Operators on a surface-mount line carry circuit boards between machines by hand, fifty at a time. A loader then grips the carrier, lifts it one slot at a time and pushes boards in or out. They need an antistatic magazine rack: an open-ended cage with grooved sides that holds boards flat, one above another, and adjusts to the board width. Width changes several times a shift, so one person must do it quickly, without tools, and the sides must stay parallel from front to rear and from top to bottom. Boards arrive warm from reflow and must lose static charge through the rack into the earthed machine.

The loader and the conveyors fix the outside size, the slots and the range of board widths. Racks are also stacked, so nothing may stand beyond the outside size when the rack is locked.

| Need | Target or limit |
|---|---|
| Yearly volume | 10,000 racks |
| Outside size (loader) | 355 long x 320 wide x 563 mm high |
| Slots (loader) | 50 a side, 10 mm pitch, 5.5 mm wide, 3 mm deep |
| Boards | 50 to 250 mm wide (conveyors), up to 320 mm long |
| Board load | 20 kg, lifted with one hand at the middle of the top |
| Empty mass | 6 kg at most |
| Sides parallel, all corners | within 1 mm |
| Hand force to shift the width or work a lock | 30 N at most |
| Locked side | holds against a 100 N sideways push |
| Resistance, board to base | 10^3 to 10^9 ohms |
| Temperature at the boards | up to 80 °C |

## Design

## What the envelope leaves

Fifty slots at 10 mm take 500 of the 563 mm, so each end has 31.5 mm. A 9 mm rim leaves 22.5 mm for everything that guides and locks the adjustable wall.

Across the rack, a 250 mm board with 1 mm of side play takes 251 of 320 mm. The other 69 mm must hold both walls, the posts and the locks. One wall is therefore fixed and only the other moves.

The load cases are:
- **Lifting:** 20 kg of boards and an estimated 5.9 kg rack give 25.9 x 9.81 = 254 N, taken as 255 N at the handle.
- **Boards:** 200 N shared by two walls.
- **Side push:** 100 N on a wall.

## Keeping a tall wall parallel

| Choice | Option | At the limits | Result |
|---|---|---|---|
| Guiding | Plain shoes at the base | 0.1 mm play in a 17.9 mm shoe becomes 0.1 x 545 / 17.9 = 3 mm at the top | Leans too far |
| | Linked lead screws, 5 mm lead | 200 / 5 = 40 turns for full travel | Slow |
| | Pinions joined by shafts, on fixed racks | One push; 44 mm of travel a turn | Chosen |
| Locking | Pin in a row of holes | 1 mm of board play needs holes about 1 mm apart | No room for a pin |
| | Cam levers on a plain slot | Any width, set force | Chosen |
| Grooved wall | One 500 mm moulding | Grows 500 x 60 K x 10^-4 = 3 mm | Slots leave their pitch |
| | Five 100 mm panels | Each grows 0.6 mm into a 0.8 mm joint | Chosen |
| Handle | Fixed bail above the top | No hand fits within the 9 mm rim | Breaks the height limit |
| | Bridge cut from the top plate | Stays 1.4 mm below the rim, grip strips included | Chosen |

Each of the four tracks has two rows of teeth. Two 198 mm cross shafts join front and rear pinions, which stops skew. Two 534.6 mm upright shafts join bottom and top pinions, which stops lean; they run inside the hollow uprights.

The pinions have 14 teeth of module 1. On the cross shafts their tips reach 10.55 + 8.3 = 18.85 mm above the plate, under a slider roof at 19.3 mm. One more tooth would raise the tips by 1 mm and foul it.

A 30 N load at the 7 mm pitch radius winds the 4.9 mm cross shaft by 0.06 mm at the teeth, and the longer upright shaft by 0.17 mm.

The moving wall is 0.4 mm lower than the room between the plates. Posts and uprights are sawn to ±0.21 mm. Combined as root sum square that is ±0.3 mm, so the wall normally keeps 0.1 to 0.7 mm of room.

## Locking at any width

At each corner a lever's cam draws a rod inward by 1.5 mm. The rod pulls a flange against the outside of the plate, and the plate is pinched between flange and slider. Three disc springs, 2.55 mm high when free and set to 1.9 mm, press with about 250 N (estimate). They use 0.65 mm of the stroke, so the open flange clears the base by 0.85 mm. At the top, 0.4 mm of this goes into the wall's running room.

The cam's corner stands 0.19 mm higher than its shut flat, so the lever stays shut. The hand force peaks just before that corner, where lift acts at 0.7 mm and friction of 0.3 at the cam and the pin: 278 N x (0.7 + 0.3 x (7.6 + 2)) mm / 67 mm = 15 N.

The slots are 6.5 mm wide. Each has a 17 mm keyhole, which lets a 16 mm flange through if a wall is taken out with its locks fitted. With a 50 mm board the flange's edge is 15 mm clear of the keyhole.

## Carrying boards and charge

The panels hook over the uprights' flanges, and two pegs on each panel snap into 12 mm holes. With a full load each peg carries 200 / 20 = 10 N. Groove floors flare and lands are pointed over the last 10 mm at each end, to lead a board in.

A stop rod closes each end until the rack stands in the loader, as boards could slip out onto someone's feet. The two rods are 334 mm apart, which leaves 3 mm beyond each end of a 320 mm board. They stand 8 mm from the fixed wall's groove floor, so they stop boards of any width and the moving wall never meets them.

At a tilt of 20 degrees a full load pushes on a rod with 200 x (sin 20° - 0.14 x cos 20°) = 42 N. By estimate this would bend a 5 mm aluminium rod by 41 mm. Two 5 mm steel rods would weigh 0.17 kg, more than the mass limit leaves. An 8 mm aluminium tube with a 1 mm wall bends by 9 mm, which keeps the boards in their grooves, and two weigh 0.07 kg.

Each rod drops in through the top plate and stands on the base's rim, 7.8 mm below the plate's inner face. It lifts straight out; where there is little height above, it is lifted by about 8 mm, which takes its top 6 mm above the rack, swung out at the foot and drawn down. Further edge holes take accessory rods.

Charge passes from the panels to bare aluminium uprights, then through conductive sliders or steel brackets to the base plate. The levers insulate, but the path does not need them. A bare stop rod, though, leads charge from a board it touches straight to the plates, past the panels' resistance.

## A handle inside the outline

Two windows in the top plate leave a bridge 44.2 mm wide with turned-in lips 95 mm long. Fingers have about 25 mm above the top board. With boards of about 95 to 140 mm, though, the upper cross shaft runs under the bridge, 5 mm from its grip strips. R5 reliefs at the ends of the lips narrow the flat neck to 28.2 mm. This is the most heavily stressed sheet in the rack, so the plates are S355. Top and base are alike except for which pair of rims runs from corner to corner, and for two notches in the top's rim that let the stop rods through.

## Pieces at 10,000 racks a year

| Piece | Material | Process and what it asks |
|---|---|---|
| Base plate, top plate | Structural steel S355, 1.2 mm, zinc coated | Blank, press, fold; 1.8 mm bend radius, open corners |
| Posts, uprights, cross members, stop rods | Aluminium 6063-T6 | Extrude, saw, drill or tap; even walls |
| Panels, tracks | PP ESD | Injection mould; cored, drafted |
| Grip strips | PP ESD | Extrude, cut |
| Sliders, two hands | PC ESD | Injection mould with slides; ream the shaft bores |
| Pinions | Acetal (POM) | Injection mould; socket flats indexed to a tooth |
| Levers | PA6-GF30 | Injection mould; a slide forms the fork |
| Shafts | Steel C45 | Drawn wire; two flats at each end |
| Tension rods | Steel 11SMnPb30 | Saw, cross drill, tap |
| Clamp flanges | Steel C10C | Cold head, drill |
| Brackets | Steel DC01 | Progressive die, tap |
| Square washers | Galvanised steel DX51D | Compound die |
| Release springs | Stainless steel 304 | Coil |

Bought parts are the screws, 12 x 4.2 x 0.5 disc springs, 4 x 14 slotted spring pins and 30 mm round washers.

## Building it from the base up

1. Snap two tracks and two grip strips onto each plate.
2. Slide the panels onto the uprights. Add brackets and cross members to make the fixed wall, and screw it to the base.
3. Stand and screw the four posts.
4. Put two sliders on each cross shaft and press on the pinions. Join these carriages to the second wall with the other two cross members, and add the upright shafts with their pinions, all teeth in phase.
5. Put a release spring in each slider, hold the lower two in place, and lower this wall onto the tracks, then fit the top plate and its six screws.
6. Pin each lever to its rod and enter it in its slider. Fit flange, disc springs and clamp screw from outside the plate, and set the stack to 1.9 mm with the lever shut.
7. Drop a stop rod in at each end from above.

## Check against the brief

| Target | Verdict |
|---|---|
| 10,000 a year | Not shown: the processes suit series work, but cycle times and mould cavities for 100,000 panels and 80,000 pinions a year are to be worked out; not costed |
| Outside size | Met cold, with the panels centred: 355 x 320 x 563 mm. Missed warm: the panels run the full length and grow 355 x 60 K x 10^-4 = 2.1 mm, about 1 mm beyond each end, and they have 1 mm of end play each way, so they must be shortened to 350 mm before release. With a 250 mm board the locked wall's outermost point is 149.5 mm from the centre, inside 160. For stacking, all parts stay at least 1.3 mm within the rims' height; the buyer must say how many racks are stacked, so that the load on the rims can be worked out |
| Slots | Met: 50 at 10 mm, 5.5 x 3 mm |
| Boards | Met: the travel takes up to 254.5 mm, and the locks bear fully down to 35 mm; the panels are 355 mm long, and still long enough at 350 mm |
| 20 kg, one-hand lift | Missed. The relief edges are estimated at yield, about 355 MPa, so there is no reserve; lift a full rack smoothly or with both hands. With boards of 95 to 140 mm the cross shaft takes finger room and leaves only 5 mm. Before release, a steel bail that folds flat within the rim must take over from the bridge, and bail and plate must be calculated and proof-loaded for a jerked lift |
| 6 kg empty | About 5.9 kg estimated with both stop rods, which leaves 0.09 kg for the bail and the rods' catches; to be weighed with them |
| Parallel within 1 mm | Not shown yet; to be tested. Backlash and bore play give 2 x (0.1 + 0.1) = 0.4 mm at the base. The upper cross-shaft meshes are 0.4 mm more open, which allows about 1.0 mm there, before shaft twist, and 1.4 mm where the wall has 0.7 mm of room. These are full swings; with the teeth in phase, the wall is out of parallel by half of that at most: 1.4 / 2 + 0.06 for twist = 0.76 mm. Errors in the place of teeth and tracks come on top and have 0.24 mm left; their tolerances must be set and added up before release |
| 30 N hand force | Lever about 15 N by calculation; sliding force to be tested. A width change takes four levers and a push, without tools; its time is to be measured |
| 100 N on the locked wall | To be tested. With friction taken low, at 0.15, four sliders give 4 x 250 x 0.15 = 150 N, but a push at one corner meets only 37.5 N there and relies on the shafts to bring in the other locks. How much they pass on, and how far the corner slips first, must be worked out before release |
| 10^3 to 10^9 ohms | Missed where a board touches a stop rod, as bare aluminium joins it to the base at far below 10^3 ohms. Before release the rods must get a static-dissipative coat about 0.1 mm thick; at 8.2 mm they still pass the 8.5 mm holes, and the coats add about 4 g in all. To be tested across the coat and across the assembled joints |
| 80 °C | Panel joints have room: 0.6 mm growth in 0.8 mm; moulded parts to be tested under load |

Other trade-offs and one open hazard remain. The ends are open, and boards start to slide at a tilt of about 8 degrees (estimate), so the rack is carried level, with its stop rods in. Only their weight holds these rods, so a rack that tips over can lose them and its boards. That is the open hazard: each rod needs a catch that holds it down. The model does not yet have the folding bail, the shorter panels, or the coat and catches for the stop rods; its handle is still the bridge. Open levers reach 49 mm outside the footprint at the widest board. The wall does not lock at the keyholes, which lie below the narrowest board.

design.py (build123d, millimetres) builds the pieces and their assembly, and ends with product, the parts list, where each made piece names the folder of its shop programs. Its other words: bodies: what moves as one, the first standing still; joins: how the copies of a body hold; joints: a tree, each at 0 in the pose drawn; after: joints that move first; holds_by: the pair that keeps a setting, or hand, or load; loose: taken away before the rest moves; flexible: thin and springy; stops: copies that meet at the end of a range; couples: gears, screws, belts and cables; followers: pushed along until they touch; springs: their two ends; order: each copy with the way it comes from, and how far; show: about six seconds of the product at work; prop: only held or worked on; carries: the load of its use; yearly: how many are made in a year; spec: the ratings, loads, sizes and flows of such a product; tolerances: datums, sizes and fits that matter, by piece. Part 1 of 2:

FILE: design.py
"""Antistatic PCB magazine rack: 50 slots, one wall geared to stay parallel and locked by four cam levers."""
from math import acos, cos, degrees, pi, radians, sin, sqrt, tan

from build123d import *


WIDTH, LENGTH, HEIGHT = 320, 355, 563
FIXED_X, MOVING_X = -127, 61.5  # groove floors of the two walls
LINE_Y = 109  # centre line of uprights, brackets, sliders and tracks
DRAFT, BOSS_DRAFT = 0.6, 1
PLAY, END_PLAY, TIGHT, SNUG, EDGE = 0.2, 1, 0.1, 0.04, 0.5
M4, M4_CLEAR, M5, M5_CORE, M5_CLEAR = 4, 4.5, 5, 4.2, 5.5

# Base and top plates; all heights below count from a plate's inner face
SHEET, RIM, RETURN = 1.2, 9, 10
BEND_R = 1.5 * SHEET  # for structural sheet, which the handle needs under a full rack
CORNER_GAP = 17  # two rims run right through, and the other two stop this far from the corners
KEY_NOTCH = (4, 18)  # in the through rims, clears the post screws
DISH_L, DISH_W, DISH_R, DISH_H, DISH_SLOPE = 263, 148, 10, 5, 45
WINDOW_X, WINDOW_W, WINDOW_R = 96, 98, 4
LIP_X, LIP_TOP, LIP_L, RELIEF_R = 21.5, 1.5, 95, 5
LIP_ROOT = LIP_X - SHEET / 2 - BEND_R
SLOT_Y, SLOT_END, KEYHOLE_X, KEYHOLE_D = 137, 147, -93, 17
SLOT_W = 6.5  # takes the thinnest neck on which the clamp's flange can be headed
EDGE_PITCH, EDGE_HOLES = 101.5, ((160, 9), (170, 5.5))  # y, diameter; they take further stop rods, which are accessories
STOP_X, STOP_Y, STOP_HOLE = -119.2, 167, 8.5  # between the two walls' lands even at the narrowest width
STOP_D, STOP_WALL, STOP_L = 8, 1, 560
DISH_HOLE_X, DISH_HOLES = 119, ((42, 11), (-42, 6))
INSIDE = HEIGHT - 2 * RIM

# Posts, washers and grip strips
POST, POST_X, POST_Y = 20, 148, 165.5
FLUTES, FLUTE_R, FLUTE_DEPTH = (-7.5, -5.5, 5.5, 7.5), 2, 0.15
POST_WALL, PORT_D, PORT_THREAD = 1.3, 7.4, 20
WASHER_T, SQUARE_WASHER, WASHER_NOTCH, ROUND_WASHER = 1.5, 18, 4, 30
GRIP_D, GRIP_WALL, GRIP_SLIT, GRIP_TAIL = 6.5, 1.4, 0.9, 16

# Panel; x counts from the groove floor towards the back of its wall
PANELS, SLOTS, PITCH, GROOVE, LAND_H = 5, 10, 10, 5.5, 3
PANEL_PITCH, LAND = SLOTS * PITCH, PITCH - GROOVE
HEAT_GAP = 0.8  # each panel hangs on its own pegs and grows into the joint
PANEL_H, STACK = PANEL_PITCH - HEAT_GAP, PANELS * PANEL_PITCH
STACK_Z = (INSIDE - STACK) / 2
LEAD_IN, LAND_TIP, FLARE, WEB, PANEL_BACK, BORDER = 10, 2, 0.8, 1.8, 7.5, 1.6
RIB, RIB_H = 1.1, 2.5
CORE_W, CORE_L = 1.6, 28
HOOK_L, HOOK_BACK, HOOK_WALL = 32, 5.6, 2
PEG_HOLE, PEG_W, PEG_H, PEG_RAMP = 12, 7, 0.9, 1.5

# Wall frame; its heights count from an upright's end, which seats on a bracket or slider
UPRIGHT_X, UPRIGHT_T, UPRIGHT_W, FLANGE_W = 1.9, 16, 40, 50
UPRIGHT_WALL = 1.2
FRAME_BACK, HOOK_Y = UPRIGHT_X + UPRIGHT_T, FLANGE_W / 2 + END_PLAY + HOOK_WALL
CROSS_Z, CROSS_H, CROSS_T, CROSS_LEGS = -5.5, 32, 1.5, (6, 3)
CROSS_L = 2 * LINE_Y + UPRIGHT_W
SCREW_ZS, SPIGOT_L = (9, 19.5), 25.5
DOWEL_Z, DOWEL_HOLE, DOWEL_D = -1.5, 3, 2.9  # the sliders' dowels set the distance between the pinions
BRACKET_T, BRACKET_W, BRACKET_WEB, BRACKET_TOE, FOOT_SCREW = 2.5, 36, -6, 15, 5.5
COLLAR_H = {M4: 0.7, M5: 1}  # as high as the holes' metal gives
RUN = 0.4  # the moving wall is this much lower than the room between the plates
SAWN = 0.21
DECK_Z = STACK_Z - RUN / 2

# Teeth
MODULE, PRESSURE = 1, radians(20)
TEETH, SHIFT, BACKLASH = 14, 0.3, 0.1
TOOTH_H, PITCH_R = 2.25 * MODULE, MODULE * TEETH / 2
FACE, HUB_D, HUB_L, SOCKET_FLOOR = 8, 9, 4, 2
SOCKET_L = FACE + HUB_L - SOCKET_FLOOR

# Track; y counts outward from the centre line
TRACK_X, TRACK_L, STEP_L, TRACK_T, RACK_TEETH = 18, 266, 258, 2, 82
STEP_Y, RAIL_Y, RAIL_TIPS, LEDGE_Y = -20, -7.5, 3, 14
RAIL_H, RAIL_WALL, RAIL_ROOT = TRACK_T + FACE, 1.6, RAIL_TIPS - TOOTH_H
TAB_T, SHORT_TAB_T, TAB_H, TAB_SLOT = 1.4, 3, 3.7, 4
BARB, BARB_Z, BARB_WINDOW = 0.6, -SHEET - PLAY, 2
GROWTH = 0.01  # the middle tab is tight and the others are free, so all four tracks grow from one x when warm
TAB_ROWS = ((-2.7, 1, 5, 60, 18), (STEP_Y, -1, 4, 78, 10))  # barbed face, the way it looks, count, pitch, length

# Shafts; they run in reamed bores of the sliders, which also earth them
SHAFT_BORE, SHAFT_D, SHAFT_AF = 5, 4.9, 4
AXLE_OFF = PITCH_R + (SHIFT - 1) * MODULE  # from a rack's tips to its pinion's axis
SHAFT_X, SHAFT_Y, SHAFT_Z = UPRIGHT_X + UPRIGHT_T / 2, RAIL_TIPS + AXLE_OFF, TRACK_T + TOOTH_H + AXLE_OFF
PINION_Y, PINION_Z = LINE_Y + STEP_Y + HUB_L + FACE, TRACK_T + 1  # the pinions' outer faces
THRUST_Z = PINION_Z + FACE + HUB_L + 3 * PLAY
CROSS_SHAFT_L, UPRIGHT_SHAFT_L = 2 * (PINION_Y - SOCKET_FLOOR), INSIDE - RUN - 2 * (PINION_Z + SOCKET_FLOOR)

# Slider and lock
ROD_X, ROD_Y, LUG_H, LUG_NOSE = 14.5, SLOT_Y - LINE_Y, 9, 7
SLIDER_WALL, SLIDER_IN, SLIDER_OUT, ARCH_Y = 3, -24.4, 35.5, 18.1
BEARING_D, SPIGOT_WALL, BOSS_D, BOSS_X, PILOT = 10, 3, 8.4, 5, 3
SPRING_BORE, SPRING_SEAT, LUG_WALL = 8.8, 5.5, 2.2
LEVER_W, CAM_SHUT, CAM_OPEN, CAM_R, FORK_W, SWING = 14, 7.5, 6, 5, 6.4, 90
LEVER_BACK, KNOB, KNOB_D, NUB_X = -6, (6.5, 67), 7, 9
LEVER_NUB = [(CAM_OPEN, LUG_NOSE), (NUB_X, LUG_NOSE), (NUB_X, 10), (5.5, 12.5)]  # meets the lug's nose when the lever is open
LEVER_ARM = [(0, 47.5), (9, 65), (5, 65), (-5.5, 47.5)]
TOE_L, TOE_H = 11, LUG_H + CAM_OPEN - NUB_X  # the nub also stands on this toe, so a forced lever pulls its rod straight
FORK_REACH, ARM_HOLLOW = 12, [(4, LUG_NOSE), (-3, 49.5)]
FLANK_RECESS = [(-4.5, 5), (-1, 5), (-3, 24), (-4.5, 24)]
PIN_D, PIN_Z = 4, LUG_H + CAM_SHUT
PIN_WALL, PIN_SLIT, PIN_HOLE = 0.5, 0.4, 4.2
ROD_D, ROD_END, ROD_TOP, ROD_THREAD, ROD_DRILL, M4_CORE = 6, 3.3, PIN_Z + 4.5, 7, 9, 3.3
CLAMP_D, CLAMP_T, CLAMP_FLOOR, CLAMP_HOLE, NECK_L, NECK_TOP = 16, 2.7, 1.2, 4.3, 8, 1.6
DISCS, DISC_D, DISC_BORE, DISC_T, DISC_FREE = 3, 12, 4.2, 0.5, 0.85
DISCS_H = 1.9  # the clamp screw sets the stack to this height, where it presses with 250 N
SPRING_D, SPRING_WIRE, SPRING_FREE, SPRING_L = 7.6, 0.6, 9, SPRING_SEAT - NECK_TOP + RUN / 2

# The board that is carried
BOARD_W, BOARD_L, BOARD_T, BOARD_Y, BOARD_SLOT = MOVING_X - FIXED_X - 1, 232, 1.6, -42, 30

SIDES = (1, -1)
LOW = (Align.CENTER, Align.CENTER, Align.MIN)
POST_PLACES = [(POST_X, POST_Y), (-POST_X, POST_Y), (-POST_X, -POST_Y), (POST_X, -POST_Y)]
FOOT_PLACES = [(FIXED_X - FOOT_SCREW, s * LINE_Y) for s in SIDES]
STOP_PLACES = [(STOP_X, s * STOP_Y) for s in SIDES]
PLATE_HOLES = [(x, y, M5_CLEAR) for x, y in POST_PLACES + FOOT_PLACES] + [(x, y, STOP_HOLE) for x, y in STOP_PLACES]
PLATE_HOLES += [(k * EDGE_PITCH, s * y, d) for k in (-1, 0, 1) for s in SIDES for y, d in EDGE_HOLES]
DISH_PLACES = [(s * DISH_HOLE_X, s * y, d) for s in SIDES for y, d in DISH_HOLES]
LONG_TABS, SHORT_TABS = ([((k - (n - 1) / 2) * pitch, y, way, long) for k in range(n)] for y, way, n, pitch, long in TAB_ROWS)
TABS = LONG_TABS + SHORT_TABS
TAB_SLOTS = [(TRACK_X + s * x, s * (LINE_Y + y - way * TAB_SLOT / 2), long - SNUG + 2 * GROWTH * abs(x))
             for x, y, way, long in TABS for s in SIDES]
PANEL_ZS = [(k + 0.5) * PANEL_PITCH for k in range(PANELS)]
UPRIGHT_HOLES = [*SCREW_ZS, *(STACK - z for z in SCREW_ZS)]
CROSS_HOLES = [(DOWEL_Z, DOWEL_HOLE), *((z, M4_CLEAR) for z in SCREW_ZS)]


def patch(x0, x1, y0, y1, mode=Mode.ADD):
    """A rectangle by its four sides."""
    with Locations(((x0 + x1) / 2, (y0 + y1) / 2)):
        return Rectangle(abs(x1 - x0), abs(y1 - y0), mode=mode)


def corners_at(sketch, places):
    return [sketch.vertices().sort_by_distance(place)[0] for place in places]


def rim_section(edge):
    """The plate's edge, folded outward and back in."""
    with BuildSketch() as rim:
        with Locations((edge - RETURN, -RIM / 2)):
            RectangleRounded(2 * RETURN, RIM, BEND_R + SHEET)
            RectangleRounded(2 * (RETURN - SHEET), RIM - 2 * SHEET, BEND_R, mode=Mode.SUBTRACT)
        patch(0, edge - RETURN, -RIM, 0, Mode.SUBTRACT)
        mirror(about=Plane.YZ)
    return rim.sketch


def dish(depth):
    """What fills the plate's embossed middle, down to this depth in the sheet."""
    grow = depth * tan(radians(DISH_SLOPE / 2))
    with BuildPart() as filling:
        with BuildSketch(Plane.XY.offset(-depth)):
            RectangleRounded(DISH_L + 2 * grow, DISH_W + 2 * grow, DISH_R + grow)
        extrude(amount=-DISH_H)
        draft(filling.faces().filter_by(Plane.XY, reverse=True), Plane.XY.offset(-depth), -DISH_SLOPE)
        with Locations((0, 0, -depth)):
            Box(DISH_L + DISH_R, DISH_W + DISH_R, SHEET, align=LOW)
        brim = filling.faces().filter_by(Plane.XY).sort_by(Axis.Z)[1]
        fillet(brim.inner_wires()[0].edges(), 4 * SHEET - depth)
        fillet(filling.edges().group_by(Axis.Z)[0], 3 * SHEET + depth)
    return filling.part


def tray(across, along):
    """A sheet with four rims; the two that lie along y run right through."""
    through_rims, short_rims, short = rim_section(across / 2), rim_section(along / 2), across - 2 * CORNER_GAP
    notch_x, notch_y = across / 2 - RETURN + KEY_NOTCH[0], along / 2 - KEY_NOTCH[1]
    with BuildPart() as sheet:
        with BuildSketch():
            Rectangle(across - 2 * RETURN, along)
            with GridLocations(0, along, 1, 2):
                Rectangle(short + 3 * SHEET, 6 * SHEET, mode=Mode.SUBTRACT)
        extrude(amount=-SHEET)
        extrude(Plane.XZ * through_rims, along / 2, both=True)
        extrude(Plane.YZ * short_rims, short / 2, both=True)
        with BuildSketch(Plane.XY.offset(-RIM)):
            Polygon((notch_x, notch_y), (notch_x, along / 2), (across / 2 - RETURN, along / 2),
                    (across / 2 - RETURN, notch_y - KEY_NOTCH[0]), align=None)
            mirror(about=Plane.YZ)
            mirror(about=Plane.XZ)
        extrude(amount=SHEET, mode=Mode.SUBTRACT)
    return sheet.part


def handle_windows(tongue):
    """Two windows, into which the handle's tongues reach this far; wide round reliefs spare its roots."""
    with BuildSketch() as reliefs:
        with GridLocations(2 * LIP_ROOT, LIP_L + 2 * RELIEF_R, 2, 2):
            Circle(RELIEF_R)
        Rectangle(2 * LIP_X - SHEET, DISH_W, mode=Mode.INTERSECT)
    with BuildSketch() as windows:
        RectangleRounded(2 * WINDOW_X, WINDOW_W, WINDOW_R)
        Rectangle(2 * LIP_ROOT, WINDOW_W, mode=Mode.SUBTRACT)
        Rectangle(2 * tongue, LIP_L, mode=Mode.SUBTRACT)
        add(reliefs.sketch)
        fillet(corners_at(windows, [(i * LIP_X, k * y / 2) for i in SIDES for k in SIDES for y in (WINDOW_W, DISH_W)]), SHEET)
    return windows.sketch


def end_plate(sheet):
    boss, hollow, windows = dish(SHEET), dish(0), handle_windows(LIP_ROOT)
    with BuildPart() as plate:
        add([sheet, boss])
        add(hollow, mode=Mode.SUBTRACT)
        # Two windows, and between them the handle with its turned-in lips
        extrude(windows, RIM, dir=(0, 0, -1), mode=Mode.SUBTRACT)
        with BuildSketch(Plane.XZ):
            RectangleRounded(2 * LIP_X + SHEET, 2 * (DISH_H + SHEET), BEND_R + SHEET)
            RectangleRounded(2 * LIP_X - SHEET, 2 * DISH_H, BEND_R, mode=Mode.SUBTRACT)
            patch(-WINDOW_X, WINDOW_X, LIP_TOP, RIM, Mode.SUBTRACT)
        extrude(amount=LIP_L / 2, both=True)
        # Holes, tab slots and keyhole slots
        with BuildSketch():
            for x, y, d in PLATE_HOLES + DISH_PLACES:
                with Locations((x, y)):
                    Circle(d / 2)
            for x, y, long in TAB_SLOTS:
                with Locations((x, y)):
                    Rectangle(long, TAB_SLOT)
            with Locations([(KEYHOLE_X, s * SLOT_Y) for s in SIDES]):
                Circle(KEYHOLE_D / 2)
                Rectangle(SLOT_END - KEYHOLE_X, SLOT_W, align=(Align.MIN, Align.CENTER))
        extrude(amount=-DISH_H - SHEET, mode=Mode.SUBTRACT)
    return plate.part


def make_base_plate():
    """Its front and rear rims run from corner to corner; their 355 x 320 is the footprint that a board loader takes."""
    return end_plate(Rot(0, 0, 90) * tray(LENGTH, WIDTH))


def make_top_plate():
    """Its rim is notched to let the stop rods through; the base's rim is whole and bears them."""
    whole = end_plate(tray(WIDTH, LENGTH))
    with BuildPart() as plate:
        add(whole)
        with Locations([(x, y, -RIM) for x, y in STOP_PLACES]):
            Cylinder(STOP_HOLE / 2, RIM / 2, align=LOW, mode=Mode.SUBTRACT)
    return plate.part


def post_section():
    hollow = POST - 2 * POST_WALL
    with BuildSketch() as section:
        RectangleRounded(POST, POST, 1)
        RectangleRounded(hollow, hollow, 0.5, mode=Mode.SUBTRACT)
        with PolarLocations(POST / 2 + FLUTE_R - FLUTE_DEPTH, 4), Locations([(0, y) for y in FLUTES]):
            Circle(FLUTE_R, mode=Mode.SUBTRACT)
        # Open screw port on a web
        Rectangle(hollow, POST_WALL)
        Circle(PORT_D / 2)
        Circle(M5_CORE / 2, mode=Mode.SUBTRACT)
        Polygon((0, 0), (M5 * tan(pi / 6), M5), (-M5 * tan(pi / 6), M5), align=None, mode=Mode.SUBTRACT)
    return section.sketch


def make_post():
    section = post_section()
    with BuildPart() as post:
        extrude(section, INSIDE)
        with Locations((0, 0, 0), (0, 0, INSIDE - PORT_THREAD)):
            Cylinder(M5 / 2, PORT_THREAD, align=LOW, mode=Mode.SUBTRACT)
    return post.part


def make_square_washer():
    with BuildPart() as washer:
        with BuildSketch() as blank:
            Rectangle(SQUARE_WASHER, SQUARE_WASHER)
            with Locations((SQUARE_WASHER / 2, SQUARE_WASHER / 2)):
                Rectangle(2 * WASHER_NOTCH, 2 * WASHER_NOTCH, mode=Mode.SUBTRACT)
            fillet(blank.vertices(), 1)
            Circle(M5_CLEAR / 2, mode=Mode.SUBTRACT)
        extrude(amount=WASHER_T)
    return washer.part


def grip_section():
    """A slit bead springs over the lip's edge, and a tail hooks round the handle's outer face, so it can't drop off."""
    face, floor, bore = LIP_X + SHEET / 2, DISH_H + SHEET, GRIP_D / 2 - GRIP_WALL
    with BuildSketch() as tail:
        RectangleRounded(2 * (face + GRIP_WALL), 2 * (floor + GRIP_WALL), BEND_R + SHEET + GRIP_WALL)
        RectangleRounded(2 * face, 2 * floor, BEND_R + SHEET, mode=Mode.SUBTRACT)
        patch(GRIP_TAIL, WINDOW_X, -RIM, LIP_TOP, Mode.INTERSECT)
    with BuildSketch() as section:
        with Locations((face - SHEET, LIP_TOP - sqrt(bore ** 2 - SHEET ** 2))):
            Circle(GRIP_D / 2)
            Circle(bore, mode=Mode.SUBTRACT)
        patch(face - GRIP_SLIT, face, -RIM, 0, Mode.SUBTRACT)
        add(tail.sketch)
    return section.sketch


def make_grip_strip():
    section = grip_section()
    with BuildPart() as strip:
        extrude(section, LIP_L / 2, both=True)
    return strip.part


def rack_teeth():
    """A row of teeth along x, standing on y = 0."""
    tip = (pi * MODULE / 2 - BACKLASH) / 2 - MODULE * tan(PRESSURE)
    root = tip + (TOOTH_H + PLAY) * tan(PRESSURE)
    with BuildSketch() as row:
        with GridLocations(pi * MODULE, 0, RACK_TEETH, 1):
            Polygon((-root, -PLAY), (root, -PLAY), (tip, TOOTH_H), (-tip, TOOTH_H), align=None)
    return row.sketch


def barb_windows(tabs):
    """The room over the barbs of these tabs."""
    with BuildPart() as windows:
        with BuildSketch(Plane.XY.offset(BARB_Z)):
            for x, y, way, long in tabs:
                patch(x - long / 2, x + long / 2, y, y + way * BARB_WINDOW)
        extrude(amount=RAIL_H - BARB_Z, taper=-DRAFT)
    return windows.part


def barbed_tab(y, way, long):
    """The short tabs hook under the plate; the long ones spring from the rail's roof."""
    thick, root, taper = (TAB_T, RAIL_H - TRACK_T, -DRAFT) if way > 0 else (SHORT_TAB_T, 0, 0)
    with BuildPart() as tab:
        with BuildSketch(Plane.XY.offset(BARB_Z)):
            patch(-long / 2, long / 2, y, y - way * thick)
        extrude(amount=root - BARB_Z, taper=taper)
        with BuildSketch(Plane.YZ):
            barb = [(-thick, BARB_Z), (-thick, -TAB_H), (-PLAY, -TAB_H), (BARB, BARB_Z - BARB), (BARB, BARB_Z)]
            Polygon([(y + way * out, z) for out, z in barb[::way]], align=None)
        extrude(amount=long / 2, both=True)
        chamfer(tab.edges().group_by(Axis.Z)[0].filter_by(Axis.Y), EDGE)
    return tab.part


def make_track():
    teeth, windows = rack_teeth(), barb_windows(LONG_TABS)
    tabs = [barbed_tab(y, way, long) for y, way, *_, long in TAB_ROWS]
    lean = RAIL_H * tan(radians(DRAFT))
    with BuildPart() as track:
        with BuildSketch():
            patch(-STEP_L / 2, STEP_L / 2, STEP_Y, RAIL_Y + PLAY)
        extrude(amount=TRACK_T, taper=BOSS_DRAFT)
        with BuildSketch():
            patch(-TRACK_L / 2, TRACK_L / 2, RAIL_Y, LEDGE_Y)
        extrude(amount=TRACK_T)
        # Rail with an end wall each side, cored from below
        with BuildSketch(Plane.XY.offset(TRACK_T)):
            patch(-TRACK_L / 2, TRACK_L / 2, RAIL_Y, LEDGE_Y)
            patch(TRACK_T - TRACK_L / 2, TRACK_L / 2 - TRACK_T, RAIL_ROOT + lean, LEDGE_Y, Mode.SUBTRACT)
        extrude(amount=FACE, taper=DRAFT)
        with BuildSketch():
            patch(TRACK_T - TRACK_L / 2, TRACK_L / 2 - TRACK_T, RAIL_Y + RAIL_WALL, RAIL_ROOT - RAIL_WALL)
        extrude(amount=RAIL_H - TRACK_T, taper=DRAFT, mode=Mode.SUBTRACT)
        for tab, (*_, count, pitch, _) in zip(tabs, TAB_ROWS):
            with GridLocations(pitch, 0, count, 1):
                add(tab)
        # Teeth on the rail's outer face and on the step
        extrude(Pos(0, RAIL_ROOT, TRACK_T) * teeth, FACE, taper=DRAFT)
        extrude(Pos(0, STEP_Y + PLAY, TRACK_T) * (Plane.XZ * teeth), STEP_Y - RAIL_Y)
        add(windows, mode=Mode.SUBTRACT)
    return track.part


def hook_slots():
    """The T-slots in which a panel takes the uprights, widening towards its edges."""
    flange_back = UPRIGHT_X + UPRIGHT_WALL + PLAY
    with BuildPart() as slots:
        with BuildSketch(Plane.XY.offset(PANEL_H / 2 - HOOK_L)):
            for y in (LINE_Y, -LINE_Y):
                patch(WEB, flange_back, y - FLANGE_W / 2 - END_PLAY, y + FLANGE_W / 2 + END_PLAY)
                patch(WEB, FRAME_BACK, y - UPRIGHT_W / 2 - END_PLAY, y + UPRIGHT_W / 2 + END_PLAY)
        extrude(amount=HOOK_L, taper=-DRAFT)
        mirror(about=Plane.XY)
    return slots.part


def land_cores():
    """The grooves that hollow a panel's lands from behind."""
    spans = ((0, LINE_Y - HOOK_Y), (LINE_Y - CORE_L / 2, LINE_Y + CORE_L / 2), (LINE_Y + HOOK_Y, LENGTH / 2 - LEAD_IN))
    with BuildPart() as cores:
        with BuildSketch(Plane.YZ.offset(WEB)):
            with GridLocations(0, PITCH, 1, SLOTS - 1):
                for y0, y1 in spans:
                    patch(y0 + BORDER, y1 - BORDER, -CORE_W / 2, CORE_W / 2)
            mirror(about=Plane.YZ)
        extrude(amount=-LAND_H, taper=BOSS_DRAFT)
    return cores.part


def panel_peg():
    """Snaps into an upright's hole: ramped above to slide on, square below to bear the boards."""
    top = PEG_HOLE / 2 - 2 * PLAY
    with BuildPart() as peg:
        with BuildSketch(Plane.YZ):
            with Locations((0, -PLAY)):
                SlotOverall(PEG_HOLE - 2 * PLAY, PEG_W, rotation=90)
            Rectangle(PEG_HOLE, CORE_W, mode=Mode.SUBTRACT)
        extrude(amount=PEG_H)
        with BuildSketch(Plane.XZ):
            Polygon((0, top), (PEG_H, top - PEG_RAMP), (PEG_H, top), align=None)
        extrude(amount=PEG_W, both=True, mode=Mode.SUBTRACT)
    return peg.part


def make_panel():
    """Ten board slots of the magazine standard: 5.5 wide and 3 deep at a pitch of 10."""
    end, slots, cores, peg = LENGTH / 2, hook_slots(), land_cores(), panel_peg()
    with BuildPart() as panel:
        # The groove floor flares and the lands are pointed at both ends, to lead a board in
        with BuildSketch():
            mouth = [(WEB, end), (FLARE, end), (0, end - LEAD_IN)]
            Polygon(mouth + [(x, -y) for x, y in reversed(mouth)], align=None)
        extrude(amount=PANEL_H / 2, both=True)
        with BuildSketch(Plane.YZ.offset(FLARE)):
            nose = [(end - LEAD_IN, -LAND / 2), (end, -LAND_TIP / 2), (end, LAND_TIP / 2), (end - LEAD_IN, LAND / 2)]
            with GridLocations(0, PITCH, 1, SLOTS + 1):
                Polygon(nose + [(-y, -z) for y, z in nose], align=None)
            Rectangle(LENGTH, PANEL_H, mode=Mode.INTERSECT)
        extrude(amount=-LAND_H - FLARE, taper=BOSS_DRAFT)
        # Border and ribs of the back
        with BuildSketch(Plane.YZ.offset(WEB)):
            Rectangle(LENGTH, PANEL_H)
            Rectangle(LENGTH - 2 * BORDER, PANEL_H - 2 * BORDER, mode=Mode.SUBTRACT)
            Rectangle(BORDER, PANEL_H)
            with GridLocations(2 * LINE_Y, 0, 2, 1):
                Rectangle(2 * HOOK_Y - HOOK_WALL, PANEL_H, mode=Mode.SUBTRACT)
        extrude(amount=PANEL_BACK - WEB, taper=DRAFT)
        with BuildSketch(Plane.YZ.offset(WEB)):
            with GridLocations(0, PITCH, 1, SLOTS):
                patch(0, LINE_Y - HOOK_Y + PLAY, -RIB / 2, RIB / 2)
                patch(LINE_Y + HOOK_Y - PLAY, end - PLAY, -RIB / 2, RIB / 2)
            mirror(about=Plane.YZ)
        extrude(amount=RIB_H, taper=BOSS_DRAFT)
        # Hooks over the uprights' flanges
        with BuildSketch(Plane.YZ.offset(WEB)):
            with GridLocations(2 * LINE_Y, PANEL_H - HOOK_L, 2, 2):
                Rectangle(2 * HOOK_Y, HOOK_L)
        extrude(amount=HOOK_BACK - WEB, taper=DRAFT)
        add(slots, mode=Mode.SUBTRACT)
        with Locations([(WEB, s * LINE_Y, 0) for s in SIDES]):
            add(peg)
        add(cores, mode=Mode.SUBTRACT)
    return panel.part


def upright_section():
    with BuildSketch() as section:
        patch(UPRIGHT_X, UPRIGHT_X + UPRIGHT_WALL, -FLANGE_W / 2, FLANGE_W / 2)
        with Locations((SHAFT_X, 0)):
            Rectangle(UPRIGHT_T, UPRIGHT_W)
            Rectangle(UPRIGHT_T - 2 * UPRIGHT_WALL, UPRIGHT_W - 2 * UPRIGHT_WALL, mode=Mode.SUBTRACT)
        fillet(section.vertices(), 0.4)
    return section.sketch


def make_upright():
    section = upright_section()
    with BuildPart() as upright:
        extrude(section, STACK)
        for x, d, heights in ((FRAME_BACK, M4_CLEAR, UPRIGHT_HOLES), (UPRIGHT_X, PEG_HOLE, PANEL_ZS)):
            with Locations(Plane.YZ.offset(x)), Locations([(0, z) for z in heights]):
                Hole(d / 2, UPRIGHT_WALL)
    return upright.part


def cross_section():
    with BuildSketch() as section:
        patch(0, CROSS_T, 0, CROSS_H)
        patch(0, CROSS_LEGS[0], 0, CROSS_T)
        patch(0, CROSS_LEGS[1], CROSS_H - CROSS_T, CROSS_H)
        fillet(section.vertices(), 0.4)
    return section.sketch


def make_cross_member():
    section = cross_section()
    with BuildPart() as member:
        extrude(section, CROSS_L / 2, both=True)
        for z, d in CROSS_HOLES:
            with Locations(Plane.YZ), Locations([(z - CROSS_Z, s * LINE_Y) for s in SIDES]):
                Hole(d / 2)
    return member.part


def make_bracket():
    """Foot on the plate, shelf under the panels, leg inside the upright."""
    t, leg, top = BRACKET_T, FRAME_BACK - UPRIGHT_WALL, STACK_Z + SPIGOT_L
    inner = [(BRACKET_WEB + t, t), (BRACKET_WEB + t, STACK_Z - t), (leg - t, STACK_Z)]
    outer = [(BRACKET_WEB, 0), (BRACKET_WEB, STACK_Z), (leg, STACK_Z - t)]
    with BuildPart() as bracket:
        with BuildSketch(Plane.XZ) as side:
            Polygon(outer[0], (BRACKET_TOE, 0), (BRACKET_TOE, t), inner[0], inner[1], outer[2],
                    (leg, top), (leg - t, top), inner[2], outer[1], align=None)
            fillet(corners_at(side, inner), t)
            fillet(corners_at(side, outer), 2 * t)
        extrude(amount=BRACKET_W / 2, both=True)
        # Tapped collars
        for place, d in [(Pos(FOOT_SCREW, 0, t), M5)] + [(Pos(leg - t, 0, STACK_Z + z) * Rot(0, -90, 0), M4) for z in SCREW_ZS]:
            with Locations(place):
                Cylinder((d + t) / 2, COLLAR_H[d], align=LOW)
                Hole(d / 2, t)
    return bracket.part


def lever_recess():
    """The room over the slider's lug."""
    with BuildPart() as recess:
        with BuildSketch(Plane.XY.offset(LUG_H)):
            patch(SLIDER_WALL, 2 * ROD_X, ROD_Y - LEVER_W / 2 - 2 * PLAY, 2 * ROD_Y)
        extrude(amount=DECK_Z - LUG_H, taper=-DRAFT)
    return recess.part


def spigot_channel():
    """The open side of the slider's spigot."""
    half = UPRIGHT_W / 2 - UPRIGHT_WALL - SPIGOT_WALL
    with BuildPart() as channel:
        with BuildSketch(Plane.YZ):
            patch(-half, half, DECK_Z, DECK_Z + SPIGOT_L + 1)
        extrude(amount=FRAME_BACK - UPRIGHT_WALL - SPIGOT_WALL, taper=DRAFT)
    return channel.part


def slider_moulding():
    """A corner of the moving wall: it carries an upright, two shafts and a lock."""
    recess, channel = lever_recess(), spigot_channel()
    inset = 2 * (UPRIGHT_WALL + PLAY)
    deck, screws = Plane.XY.offset(DECK_Z), [(0, DECK_Z + z) for z in SCREW_ZS]
    with BuildPart() as slider:
        # An arch over the track, with the clamp lug and its toe on the outer leg
        with BuildSketch(deck):
            patch(0, FRAME_BACK, SLIDER_IN, SLIDER_OUT)
        extrude(amount=-DECK_Z, taper=DRAFT)
        for reach, to in ((TOE_L, 0), (LUG_NOSE, LUG_H)):
            with BuildSketch(Plane.XY.offset(TOE_H)):
                patch(ROD_X, ROD_X + reach, ROD_Y - LEVER_W / 2, ROD_Y + LEVER_W / 2)
            extrude(amount=to - TOE_H, taper=DRAFT)
        with BuildSketch():
            patch(-1, FRAME_BACK + 1, STEP_Y - 2 * PLAY, ARCH_Y)
        extrude(amount=DECK_Z - SLIDER_WALL, taper=DRAFT, mode=Mode.SUBTRACT)
        roof = slider.faces().filter_by(Plane.XY).sort_by(Axis.Z)[-2]
        fillet(roof.edges().sort_by(SortBy.LENGTH)[:2], 1)
        add(recess, mode=Mode.SUBTRACT)
        # Lug and toe are cored from below, and the lug holds the spring and keys the flange's neck
        with BuildSketch() as pocket:
            patch(LUG_WALL, ROD_X - LUG_WALL, ARCH_Y + LUG_WALL, SLIDER_OUT - LUG_WALL)
            patch(ROD_X, ROD_X + TOE_L - LUG_WALL, ROD_Y - LEVER_W / 2 + LUG_WALL, ROD_Y + LEVER_W / 2 - LUG_WALL)
            with Locations((ROD_X, ROD_Y)):
                Circle(SPRING_BORE / 2 + LUG_WALL, mode=Mode.SUBTRACT)
            fillet(pocket.vertices(), EDGE)
        extrude(amount=TOE_H - LUG_WALL, taper=BOSS_DRAFT, mode=Mode.SUBTRACT)
        extrude(pocket.faces().sort_by(Axis.X)[0], LUG_H - LUG_WALL, taper=BOSS_DRAFT, mode=Mode.SUBTRACT)
        with BuildSketch(), Locations((ROD_X, ROD_Y)):
            Circle(SPRING_BORE / 2)
        extrude(amount=SPRING_SEAT, taper=BOSS_DRAFT, mode=Mode.SUBTRACT)
        with BuildSketch(), Locations((ROD_X, ROD_Y)):
            Rectangle(NECK_L + 3 * PLAY, ROD_D + 3 * PLAY)
        extrude(amount=NECK_TOP + 1, taper=BOSS_DRAFT, mode=Mode.SUBTRACT)
        with Locations((ROD_X, ROD_Y)):
            Hole(ROD_D / 2 + PLAY, LUG_H)
        # Spigot with two screw bosses and a flat seat against the upright's back
        with BuildSketch(deck), Locations((SHAFT_X, 0)):
            RectangleRounded(UPRIGHT_T - inset, UPRIGHT_W - inset, 1)
        extrude(amount=SPIGOT_L, taper=DRAFT)
        with BuildSketch(deck):
            patch(SHAFT_X, FRAME_BACK - UPRIGHT_WALL, -BOSS_D, BOSS_D)
        extrude(amount=SPIGOT_L)
        add(channel, mode=Mode.SUBTRACT)
        with BuildSketch(Plane.YZ.offset(FRAME_BACK - SLIDER_WALL)), Locations(screws):
            Circle(BOSS_D / 2)
        extrude(amount=BOSS_X + SLIDER_WALL - FRAME_BACK, taper=BOSS_DRAFT)
        with Locations(Plane.YZ), Locations(screws):
            Hole(PILOT / 2)
        # Dowel for the cross member, and boss for the upright shaft
        with BuildSketch(Plane.YZ.offset(FRAME_BACK - PLAY)), Locations((0, DECK_Z + DOWEL_Z)):
            Circle(DOWEL_D / 2)
        extrude(amount=CROSS_T + PLAY, taper=BOSS_DRAFT)
        with BuildSketch(deck.offset(-SLIDER_WALL)), Locations((SHAFT_X, SHAFT_Y)):
            Circle(BEARING_D / 2)
        extrude(amount=THRUST_Z + SLIDER_WALL - DECK_Z, taper=BOSS_DRAFT)
        with BuildSketch(Plane.XY.offset(THRUST_Z)), Locations((SHAFT_X, SHAFT_Y)):
            Circle((SHAFT_BORE - EDGE) / 2)
        extrude(amount=DECK_Z - THRUST_Z + EDGE, taper=BOSS_DRAFT, mode=Mode.SUBTRACT)
    return slider.part


def make_right_slider():
    moulding = slider_moulding()
    with BuildPart() as slider:
        add(moulding)
        with Locations((SHAFT_X, SHAFT_Y)):
            Hole(SHAFT_BORE / 2, DECK_Z + 1)
        with Locations(Plane.XZ.offset(-SLIDER_IN)), Locations((SHAFT_X, SHAFT_Z)):
            Hole(SHAFT_BORE / 2, FACE)
    return slider.part


def make_left_slider():
    return mirror(make_right_slider(), Plane.XZ)


def tooth_lead():
    """The bevel that leads a pinion's teeth endwise into a rack."""
    with BuildPart() as bevel:
        with BuildSketch(Plane.XZ):
            Polygon((PITCH_R, 0), (PITCH_R + TOOTH_H, 0), (PITCH_R + TOOTH_H, TOOTH_H), align=None)
        revolve()
    return bevel.part


def make_pinion():
    """The two flats of its socket key it to the shaft, in phase with the pinion at the other end."""
    base, root, tip = PITCH_R * cos(PRESSURE), PITCH_R + (SHIFT - 1.25) * MODULE, PITCH_R + (SHIFT + 1) * MODULE
    lead = tooth_lead()

    def flank(r, side):
        roll = acos(min(base / r, 1))
        angle = (pi / 2 + 2 * SHIFT * tan(PRESSURE)) / TEETH + tan(PRESSURE) - PRESSURE - tan(roll) + roll
        return r * cos(angle), side * r * sin(angle)

    with BuildPart() as pinion:
        with BuildSketch(mode=Mode.PRIVATE) as tooth:
            with BuildLine():
                Polyline(flank(base, 1), (0, 0), flank(base, -1))
                for side in SIDES:
                    ThreePointArc([flank(r, side) for r in (base, (base + tip) / 2, tip)])
                Line(flank(tip, -1), flank(tip, 1))
            make_face()
        with BuildSketch():
            Circle(root)
        extrude(amount=FACE, taper=BOSS_DRAFT)
        with BuildSketch(), PolarLocations(0, TEETH, start_angle=90):
            add(tooth.sketch)
        extrude(amount=FACE)
        add(lead, mode=Mode.SUBTRACT)
        with BuildSketch(Plane.XY.offset(FACE)):
            Circle(HUB_D / 2)
        extrude(amount=HUB_L, taper=BOSS_DRAFT)
        # Socket: four narrow lands grip the flats without straining the hub; above the seat it widens to lead the shaft in
        for z, taper in ((SOCKET_FLOOR, 0), (FACE, -DRAFT)):
            with BuildSketch(Plane.XY.offset(z)):
                Circle((SHAFT_D - SNUG) / 2)
                Rectangle(SHAFT_AF - TIGHT, SHAFT_D, mode=Mode.INTERSECT)
                Circle((SHAFT_AF + PLAY) / 2)
            extrude(amount=SOCKET_L, taper=taper, mode=Mode.SUBTRACT)
        with Locations((0, 0, FACE + HUB_L)):
            CounterSinkHole(SHAFT_AF / 2 - PLAY, SHAFT_D / 2 + EDGE, HUB_L)
    return pinion.part


def shaft(length):
    with BuildPart() as bar:
        Cylinder(SHAFT_D / 2, length, align=LOW)
        chamfer(bar.edges().filter_by(GeomType.CIRCLE), EDGE)
        with Locations((0, 0, 0), (0, 0, length - SOCKET_L)), GridLocations(SHAFT_AF + SHAFT_D, 0, 2, 1):
            Box(SHAFT_D, SHAFT_D, SOCKET_L, align=LOW, mode=Mode.SUBTRACT)
    return bar.part


def make_cross_shaft():
    return shaft(CROSS_SHAFT_L)


def make_upright_shaft():
    return shaft(UPRIGHT_SHAFT_L)


def lever_hollow():
    """The fork for the rod and the hollow of the arm, both open towards the panels."""
    reach = FORK_REACH
    with BuildPart() as hollow:
        with BuildSketch(Plane.XZ):
            Polygon((-reach, -reach), (reach, -reach), (reach, LUG_NOSE - PLAY), *ARM_HOLLOW, (-reach, ARM_HOLLOW[1][1] + 1), align=None)
        extrude(amount=LEVER_W / 2, both=True)
        with BuildSketch(Plane.YZ.offset(reach)):
            Rectangle(FORK_W, 2 * KNOB[1])
        extrude(amount=-2 * reach, taper=-DRAFT, mode=Mode.INTERSECT)
    return hollow.part


def make_lever():
    """About its pin, shut. The cam's corner stands higher than its flats, so the lever stays open or shut."""
    hollow = lever_hollow()
    cam = [(LEVER_BACK, -CAM_SHUT), (CAM_OPEN, -CAM_SHUT)]
    with BuildPart() as lever:
        with BuildSketch(Plane.XZ) as side:
            Polygon(cam + LEVER_NUB + LEVER_ARM, align=None)
            fillet(corners_at(side, [cam[1], LEVER_ARM[0], LEVER_ARM[-1]]), CAM_R)
            fillet(corners_at(side, [cam[0], *LEVER_NUB[2:]]), 1)
            with Locations(KNOB):
                Circle(KNOB_D / 2)
        extrude(amount=LEVER_W / 2, taper=DRAFT)
        with BuildSketch(Plane.XZ.offset(LEVER_W / 2)):
            Polygon(FLANK_RECESS, align=None)
        extrude(amount=-1, mode=Mode.SUBTRACT)
        with BuildSketch(Plane.XZ.offset(1)), Locations(KNOB):
            Circle(KNOB_D / 4)  # the knob is cored
        extrude(amount=LEVER_W / 2, taper=-DRAFT, mode=Mode.SUBTRACT)
        mirror(about=Plane.XZ)
        add(hollow, mode=Mode.SUBTRACT)
        with Locations(Plane.XZ):
            Hole(PIN_D / 2)
    return lever.part


def make_tension_rod():
    """Hangs on the lever's pin; the clamp screw in its end sets the lock and takes up wear."""
    with BuildPart() as rod:
        with Locations((0, 0, ROD_END)):
            Cylinder(ROD_D / 2, ROD_TOP - ROD_END, align=LOW)
            Hole(M4_CORE / 2, ROD_DRILL)
            Hole(M4 / 2, ROD_THREAD)
        with Locations(Plane.XZ), Locations((0, PIN_Z)):
            Hole(PIN_HOLE / 2)
    return rod.part


def make_clamp_flange():
    """Bears on the plate's outer face and houses the disc springs; its oblong neck runs in the slot and seats the release spring."""
    with BuildPart() as flange:
        with Locations((0, 0, -CLAMP_T)):
            Cylinder(CLAMP_D / 2, CLAMP_T, align=LOW)
            chamfer(flange.edges().filter_by(GeomType.CIRCLE), EDGE)
            Hole(DISC_D / 2 + PLAY, CLAMP_T - CLAMP_FLOOR)
        Box(NECK_L, ROD_D, SHEET + NECK_TOP, align=LOW)
        Hole(CLAMP_HOLE / 2)
    return flange.part


def make_disc_springs():
    """Three discs in series, as they sit with the lever shut."""
    high = DISCS_H / DISCS
    with BuildPart() as stack:
        with BuildSketch(Plane.XZ):
            for k in range(DISCS):
                foot, head = (DISC_D / 2, DISC_BORE / 2)[::SIDES[k % 2]]
                land = (head - foot) / 20
                corners = [(foot, 0), (foot, DISC_T), (head - land, high), (head, high), (head, high - DISC_T), (foot + land, 0)]
                Polygon([(r, z + k * high) for r, z in corners[::SIDES[k % 2]]], align=None)
        revolve()
    return stack.part


def ring(outside, bore, high):
    with BuildPart() as part:
        Cylinder(outside / 2, high, align=LOW)
        Hole(bore / 2)
    return part.part


def make_release_spring():
    return ring(SPRING_D, SPRING_D - 2 * SPRING_WIRE, SPRING_L)


def make_round_washer():
    return ring(ROUND_WASHER, 5.3, WASHER_T)


def make_stop_rod():
    """A plain tube that keeps the boards in while the rack is carried."""
    return ring(STOP_D, STOP_D - 2 * STOP_WALL, STOP_L)


def make_pivot_pin():
    with BuildPart() as pin:
        Cylinder(PIN_D / 2, LEVER_W, align=LOW)
        chamfer(pin.edges().filter_by(GeomType.CIRCLE), PLAY)
        Hole(PIN_D / 2 - PIN_WALL)
        with Locations((-PIN_D / 2, 0)):
            Box(PIN_D, PIN_SLIT, LEVER_W, align=LOW, mode=Mode.SUBTRACT)
    return pin.part


def screw(d, length, head_d, head_h, crown, key=None):
    """With a hexagon socket for that key, or else a cross recess."""
    with BuildPart() as part:
        Cylinder(head_d / 2, head_h, align=LOW)
        fillet(part.edges().sort_by(Axis.Z)[-1], crown)
        with Locations((0, 0, -length)):
            Cylinder(d / 2, length, align=LOW)
        with BuildSketch(Plane.XY.offset(head_h)):
            if key:
                RegularPolygon(key / 2, 6, major_radius=False)
            else:
                Rectangle(d, 1)
                Rectangle(1, d)
        extrude(amount=-0.4 * d, mode=Mode.SUBTRACT)
    return part.part


def make_post_screw():
    return screw(M5, 20, 8.5, 5, 0.5, key=4)


def make_foot_screw():
    return screw(M5, 8, 8.5, 5, 0.5, key=4)


def make_bracket_screw():
    return screw(M4, 8, 8, 3.1, 1.6)


def make_slider_screw():
    return screw(3.5, 13, 6.6, 2.9, 1.2)


def make_clamp_screw():
    return screw(M4, 12, 8, 1.5, 0.5, key=2)


def make_board():
    with BuildPart() as board:
        Box(BOARD_W, BOARD_L, BOARD_T, align=LOW)
    return board.part

# Places: what is at the top is what is at the bottom, turned over
ENDS = [Pos(0, 0, RIM), Pos(0, 0, HEIGHT - RIM) * Rot(180, 0, 0)]
FEET = [end * Pos(FIXED_X, 0, 0) * Rot(0, 0, 180) for end in ENDS]
SOLES = [end * Pos(MOVING_X, 0, gap) for end, gap in zip(ENDS, (0, RUN))]
SEATS = [foot * Pos(0, 0, STACK_Z) for foot in FEET] + [sole * Pos(0, 0, DECK_Z) for sole in SOLES]
ROLLED = degrees((MOVING_X + SHAFT_X - TRACK_X) / PITCH_R)
CROSS_PINIONS = [sole * Pos(SHAFT_X, s * PINION_Y, SHAFT_Z) * Rot(s * 90, 0, -s * ROLLED) for sole in SOLES for s in SIDES]
UPRIGHT_PINIONS = [sole * Pos(SHAFT_X, s * (LINE_Y + SHAFT_Y), PINION_Z) * Rot(0, 0, -s * ROLLED) for sole in SOLES for s in SIDES]
LOCKS = [sole * Pos(ROD_X, s * SLOT_Y, 0) for sole in SOLES for s in SIDES]
CLAMPS = [end * Pos(MOVING_X + ROD_X, s * SLOT_Y, -SHEET) for end in ENDS for s in SIDES]
DISC_SEATS = [clamp * Pos(0, 0, -CLAMP_FLOOR) * Rot(180, 0, 0) for clamp in CLAMPS]
FRAME_SCREWS = [Pos(FRAME_BACK + CROSS_T, s * LINE_Y, z) * Rot(0, 90, 0) for s in SIDES for z in SCREW_ZS]
WASHER_Z = -SHEET - WASHER_T
BOARD_AT = ((FIXED_X + MOVING_X) / 2, BOARD_Y, RIM + STACK_Z + BOARD_SLOT * PITCH + LAND / 2)

if __name__ == "__main__":
    post, track, grip = make_post(), make_track(), make_grip_strip()
    panel, upright, cross_member, bracket = make_panel(), make_upright(), make_cross_member(), make_bracket()
    right_slider, left_slider, pinion = make_right_slider(), make_left_slider(), make_pinion()
    cross_shaft, upright_shaft = make_cross_shaft(), make_upright_shaft()
    lever, rod, spring, pin = make_lever(), make_tension_rod(), make_release_spring(), make_pivot_pin()
    flange, discs, clamp_screw = make_clamp_flange(), make_disc_springs(), make_clamp_screw()
    square_washer, round_washer = make_square_washer(), make_round_washer()
    post_screw, foot_screw = make_post_screw(), make_foot_screw()
    bracket_screw, slider_screw = make_bracket_screw(), make_slider_screw()
    stop_rod = make_stop_rod()
    assembly = Compound(children=[
        ENDS[0] * make_base_plate(),  # Base plate-1
        ENDS[1] * make_top_plate(),  # Top plate-1
        *[Pos(x, y, RIM) * post for x, y in POST_PLACES],  # Post
        *[end * Pos(TRACK_X, s * LINE_Y) * Rot(0, 0, 90 - s * 90) * track for end in ENDS for s in SIDES],  # Track
        *[end * Rot(0, 0, 90 - s * 90) * Rot(90, 0, 0) * grip for end in ENDS for s in SIDES],  # Grip strip
        *[seat * Pos(0, 0, z) * panel for seat in SEATS[::2] for z in PANEL_ZS],  # Panel
        *[seat * Pos(0, s * LINE_Y) * upright for seat in SEATS[::2] for s in SIDES],  # Upright
        *[seat * Pos(FRAME_BACK, 0, CROSS_Z) * Rot(90, 0, 0) * cross_member for seat in SEATS],  # Cross member
        *[foot * Pos(0, s * LINE_Y) * bracket for foot in FEET for s in SIDES],  # Bracket
        *[sole * Pos(0, LINE_Y) * right_slider for sole in SOLES],  # Right slider
        *[sole * Pos(0, -LINE_Y) * left_slider for sole in SOLES],  # Left slider
        *[place * pinion for place in CROSS_PINIONS + UPRIGHT_PINIONS],  # Pinion
        *[place * Pos(0, 0, SOCKET_FLOOR) * cross_shaft for place in CROSS_PINIONS[::2]],  # Cross shaft
        *[place * Pos(0, 0, SOCKET_FLOOR) * upright_shaft for place in UPRIGHT_PINIONS[:2]],  # Upright shaft
        *[lock * Pos(0, 0, PIN_Z) * lever for lock in LOCKS],  # Lever
        *[lock * Pos(0, LEVER_W / 2, PIN_Z) * Rot(90, 0, 0) * pin for lock in LOCKS],  # Pivot pin
        *[lock * rod for lock in LOCKS],  # Tension rod
        *[lock * Pos(0, 0, SPRING_SEAT - SPRING_L) * spring for lock in LOCKS],  # Release spring
        *[clamp * flange for clamp in CLAMPS],  # Clamp flange
        *[seat * discs for seat in DISC_SEATS],  # Disc springs
        *[seat * Pos(0, 0, DISCS_H) * clamp_screw for seat in DISC_SEATS],  # Clamp screw
        *[end * Pos(x, y, WASHER_Z) * Rot(0, 0, 90 * k) * square_washer for end in ENDS for k, (x, y) in enumerate(POST_PLACES)],  # Square washer
        *[end * Pos(x, y, WASHER_Z) * round_washer for end in ENDS for x, y in FOOT_PLACES],  # Round washer
        *[end * Pos(x, y, WASHER_Z) * Rot(180, 0, 0) * post_screw for end in ENDS for x, y in POST_PLACES],  # Post screw
        *[end * Pos(x, y, WASHER_Z) * Rot(180, 0, 0) * foot_screw for end in ENDS for x, y in FOOT_PLACES],  # Foot screw
        *[seat * place * bracket_screw for seat in SEATS[:2] for place in FRAME_SCREWS],  # Bracket screw
        *[seat * place * slider_screw for seat in SEATS[2:] for place in FRAME_SCREWS],  # Slider screw
        *[Pos(x, y, SHEET) * stop_rod for x, y in STOP_PLACES],  # Stop rod
        Pos(BOARD_AT) * make_board(),  # Board-1
    ])


def copies(name, first, last):
    return [f"{name}-{k}" for k in range(first, last + 1)]


def put(names, way, travel):
    return {"put": names, "from": way, "travel": travel}


def above(place, z):
    return (place * Pos(0, 0, z)).position


UP, DOWN, LEFT, RIGHT, FRONT, BACK = (0, 0, 1), (0, 0, -1), (-1, 0, 0), (1, 0, 0), (0, -1, 0), (0, 1, 0)
SLIDERS = ["Right slider-1", "Left slider-1", "Right slider-2", "Left slider-2"]
PLATES = {1: "Base plate-1", -1: "Top plate-1"}  # by the way inward
CORNERS = list(zip((1, 2, 3, 4), LOCKS, SLIDERS, (1, 1, -1, -1)))  # number, place, slider, the way inward
AXLES = [  # name, shaft, pinions, place, axis, track
    ("lower axle", "Cross shaft-1", ["Pinion-1", "Pinion-2"], CROSS_PINIONS[0], BACK, "Track-1"),
    ("upper axle", "Cross shaft-2", ["Pinion-3", "Pinion-4"], CROSS_PINIONS[2], FRONT, "Track-3"),
    ("rear axle", "Upright shaft-1", ["Pinion-5", "Pinion-8"], UPRIGHT_PINIONS[0], DOWN, "Track-1"),
    ("front axle", "Upright shaft-2", ["Pinion-6", "Pinion-7"], UPRIGHT_PINIONS[1], UP, "Track-2"),
]
NARROWEST = KEYHOLE_X - sqrt(KEYHOLE_D ** 2 - ROD_D ** 2) / 2 + NECK_L / 2 - MOVING_X - ROD_X
WIDEST = SLOT_END - NECK_L / 2 - MOVING_X - ROD_X
OPEN, SHUT = ({f"lever {n}": angle for n, *_ in CORNERS} for angle in (SWING, 0))


def plate_steps(n, side):
    """A plate with its tracks and grip strips; side: 1 at the base, -1 at the top."""
    return [{"put": [PLATES[side]]}, put(copies("Track", 2 * n - 1, 2 * n), (0, 0, side), 20),
            *[{"put": [f"Grip strip-{2 * n - 1 + k}"], "path": [(-s * 5, 0, side * 5), (0, 0, side * 20)],
               "turn": {"at": above(ENDS[n - 1] * Pos(s * LIP_X, 0), LIP_TOP), "axis": (0, -s * side, 0), "angle": 45}}
              for k, s in enumerate(SIDES)]]


def wall_steps(n):
    """The panels are pushed on from the uprights' lower ends, the top one first."""
    first, *others = reversed(copies("Panel", PANELS * (n - 1) + 1, PANELS * n))
    return [{"put": [first]}, put(copies("Upright", 2 * n - 1, 2 * n), UP, HEIGHT), *[put([name], DOWN, STACK) for name in others]]


def carriage_steps(n, side):
    """Two sliders on a cross shaft, and a pinion pressed on each end."""
    return [{"put": [f"Cross shaft-{n}"]}, put([f"Right slider-{n}"], (0, side, 0), 30), put([f"Left slider-{n}"], (0, -side, 0), 30),
            *[{"put": [f"Pinion-{2 * n - 1 + k}"], "path": [(0, s * side * (SOCKET_L + 1), 0), (0, 0, -side * 30)]}
              for k, s in enumerate(SIDES)]]


def lock_steps(n, side):
    """Lever and rod are pinned together on the bench; the clamp screw alone holds them in the slider."""
    return [{"group": f"lock {n}", "steps": [{"put": [f"Lever-{n}"]}, put([f"Tension rod-{n}"], LEFT, 20), put([f"Pivot pin-{n}"], BACK, 20)]},
            {"put": [f"@lock {n}"], "path": [(0, 0, side * LUG_H), (40, 0, 0)]},
            *[put([f"{name}-{n}"], (0, 0, -side), 30) for name in ("Clamp flange", "Disc springs", "Clamp screw")]]


def screw_steps(n, side):
    """The six screws of a plate; the square washers slide in under its rim."""
    outward = (0, 0, -side)
    return [*[{"put": [f"Square washer-{4 * n - 3 + k}"], "path": [(-x / 10, -side * y / 10, 0), (0, 0, -side * 20)]}
              for k, (x, y) in enumerate(POST_PLACES)],
            put(copies("Round washer", 2 * n - 1, 2 * n), outward, 20),
            put(copies("Post screw", 4 * n - 3, 4 * n) + copies("Foot screw", 2 * n - 1, 2 * n), outward, 40)]


def sawn_length(length, x, thick, wide, wall):
    """A hollow profile's length, measured from the end on which it stands."""
    y = (wide - wall) / 2
    return {"datums": [(x, y, 0), (x + thick / 2, 0, length / 2), (x, wide / 2, length / 2)],
            "features": [{"at": (x, y, length), "place": SAWN}]}


product = {
    "name": "Antistatic PCB magazine rack",
    "yearly": 10000,
    "pieces": {
        "Base plate": {"folder": "base_plate", "material": "structural steel S355", "finish": "zinc steel"},
        "Top plate": {"folder": "top_plate", "material": "structural steel S355", "finish": "zinc steel"},
        "Post": {"folder": "post", "material": "aluminium 6063-T6", "finish": "aluminium"},
        "Track": {"folder": "track", "material": "PP ESD", "finish": "black plastic"},
        "Grip strip": {"folder": "grip_strip", "material": "PP ESD", "finish": "black plastic", "flexible": True},
        "Panel": {"folder": "panel", "material": "PP ESD", "finish": "black plastic"},
        "Upright": {"folder": "upright", "material": "aluminium 6063-T6", "finish": "aluminium"},
        "Cross member": {"folder": "cross_member", "material": "aluminium 6063-T6", "finish": "aluminium"},
        "Bracket": {"folder": "bracket", "material": "steel DC01", "finish": "#b5a76c zinc steel"},
        "Right slider": {"folder": "right_slider", "material": "PC ESD", "finish": "black plastic"},
        "Left slider": {"folder": "left_slider", "material": "PC ESD", "finish": "black plastic"},
        "Pinion": {"folder": "pinion", "material": "acetal (POM)", "finish": "black plastic"},
        "Cross shaft": {"folder": "cross_shaft", "material": "steel C45", "finish": "zinc steel"},
        "Upright shaft": {"folder": "upright_shaft", "material": "steel C45", "finish": "zinc steel"},
        "Lever": {"folder": "lever", "material": "PA6-GF30", "finish": "#e6cf2e plastic"},
        "Tension rod": {"folder": "tension_rod", "material": "free-cutting steel 11SMnPb30", "finish": "zinc steel"},
        "Clamp flange": {"folder": "clamp_flange", "material": "cold-heading steel C10C", "finish": "zinc steel"},
        "Release spring": {"folder": "release_spring", "material": "stainless steel 304", "finish": "stainless steel"},
        "Square washer": {"folder": "square_washer", "material": "galvanised steel DX51D", "finish": "zinc steel"},
        "Stop rod": {"folder": "stop_rod", "material": "aluminium 6063-T6", "finish": "aluminium"},
        "Round washer": {"bought": "mudguard washer 5.3 x 30 x 1.5", "material": "steel", "finish": "zinc steel", "grams": 8},
        "Pivot pin": {"bought": "slotted spring pin ISO 13337 4 x 14", "material": "spring steel", "finish": "blackened steel", "grams": 0.6},
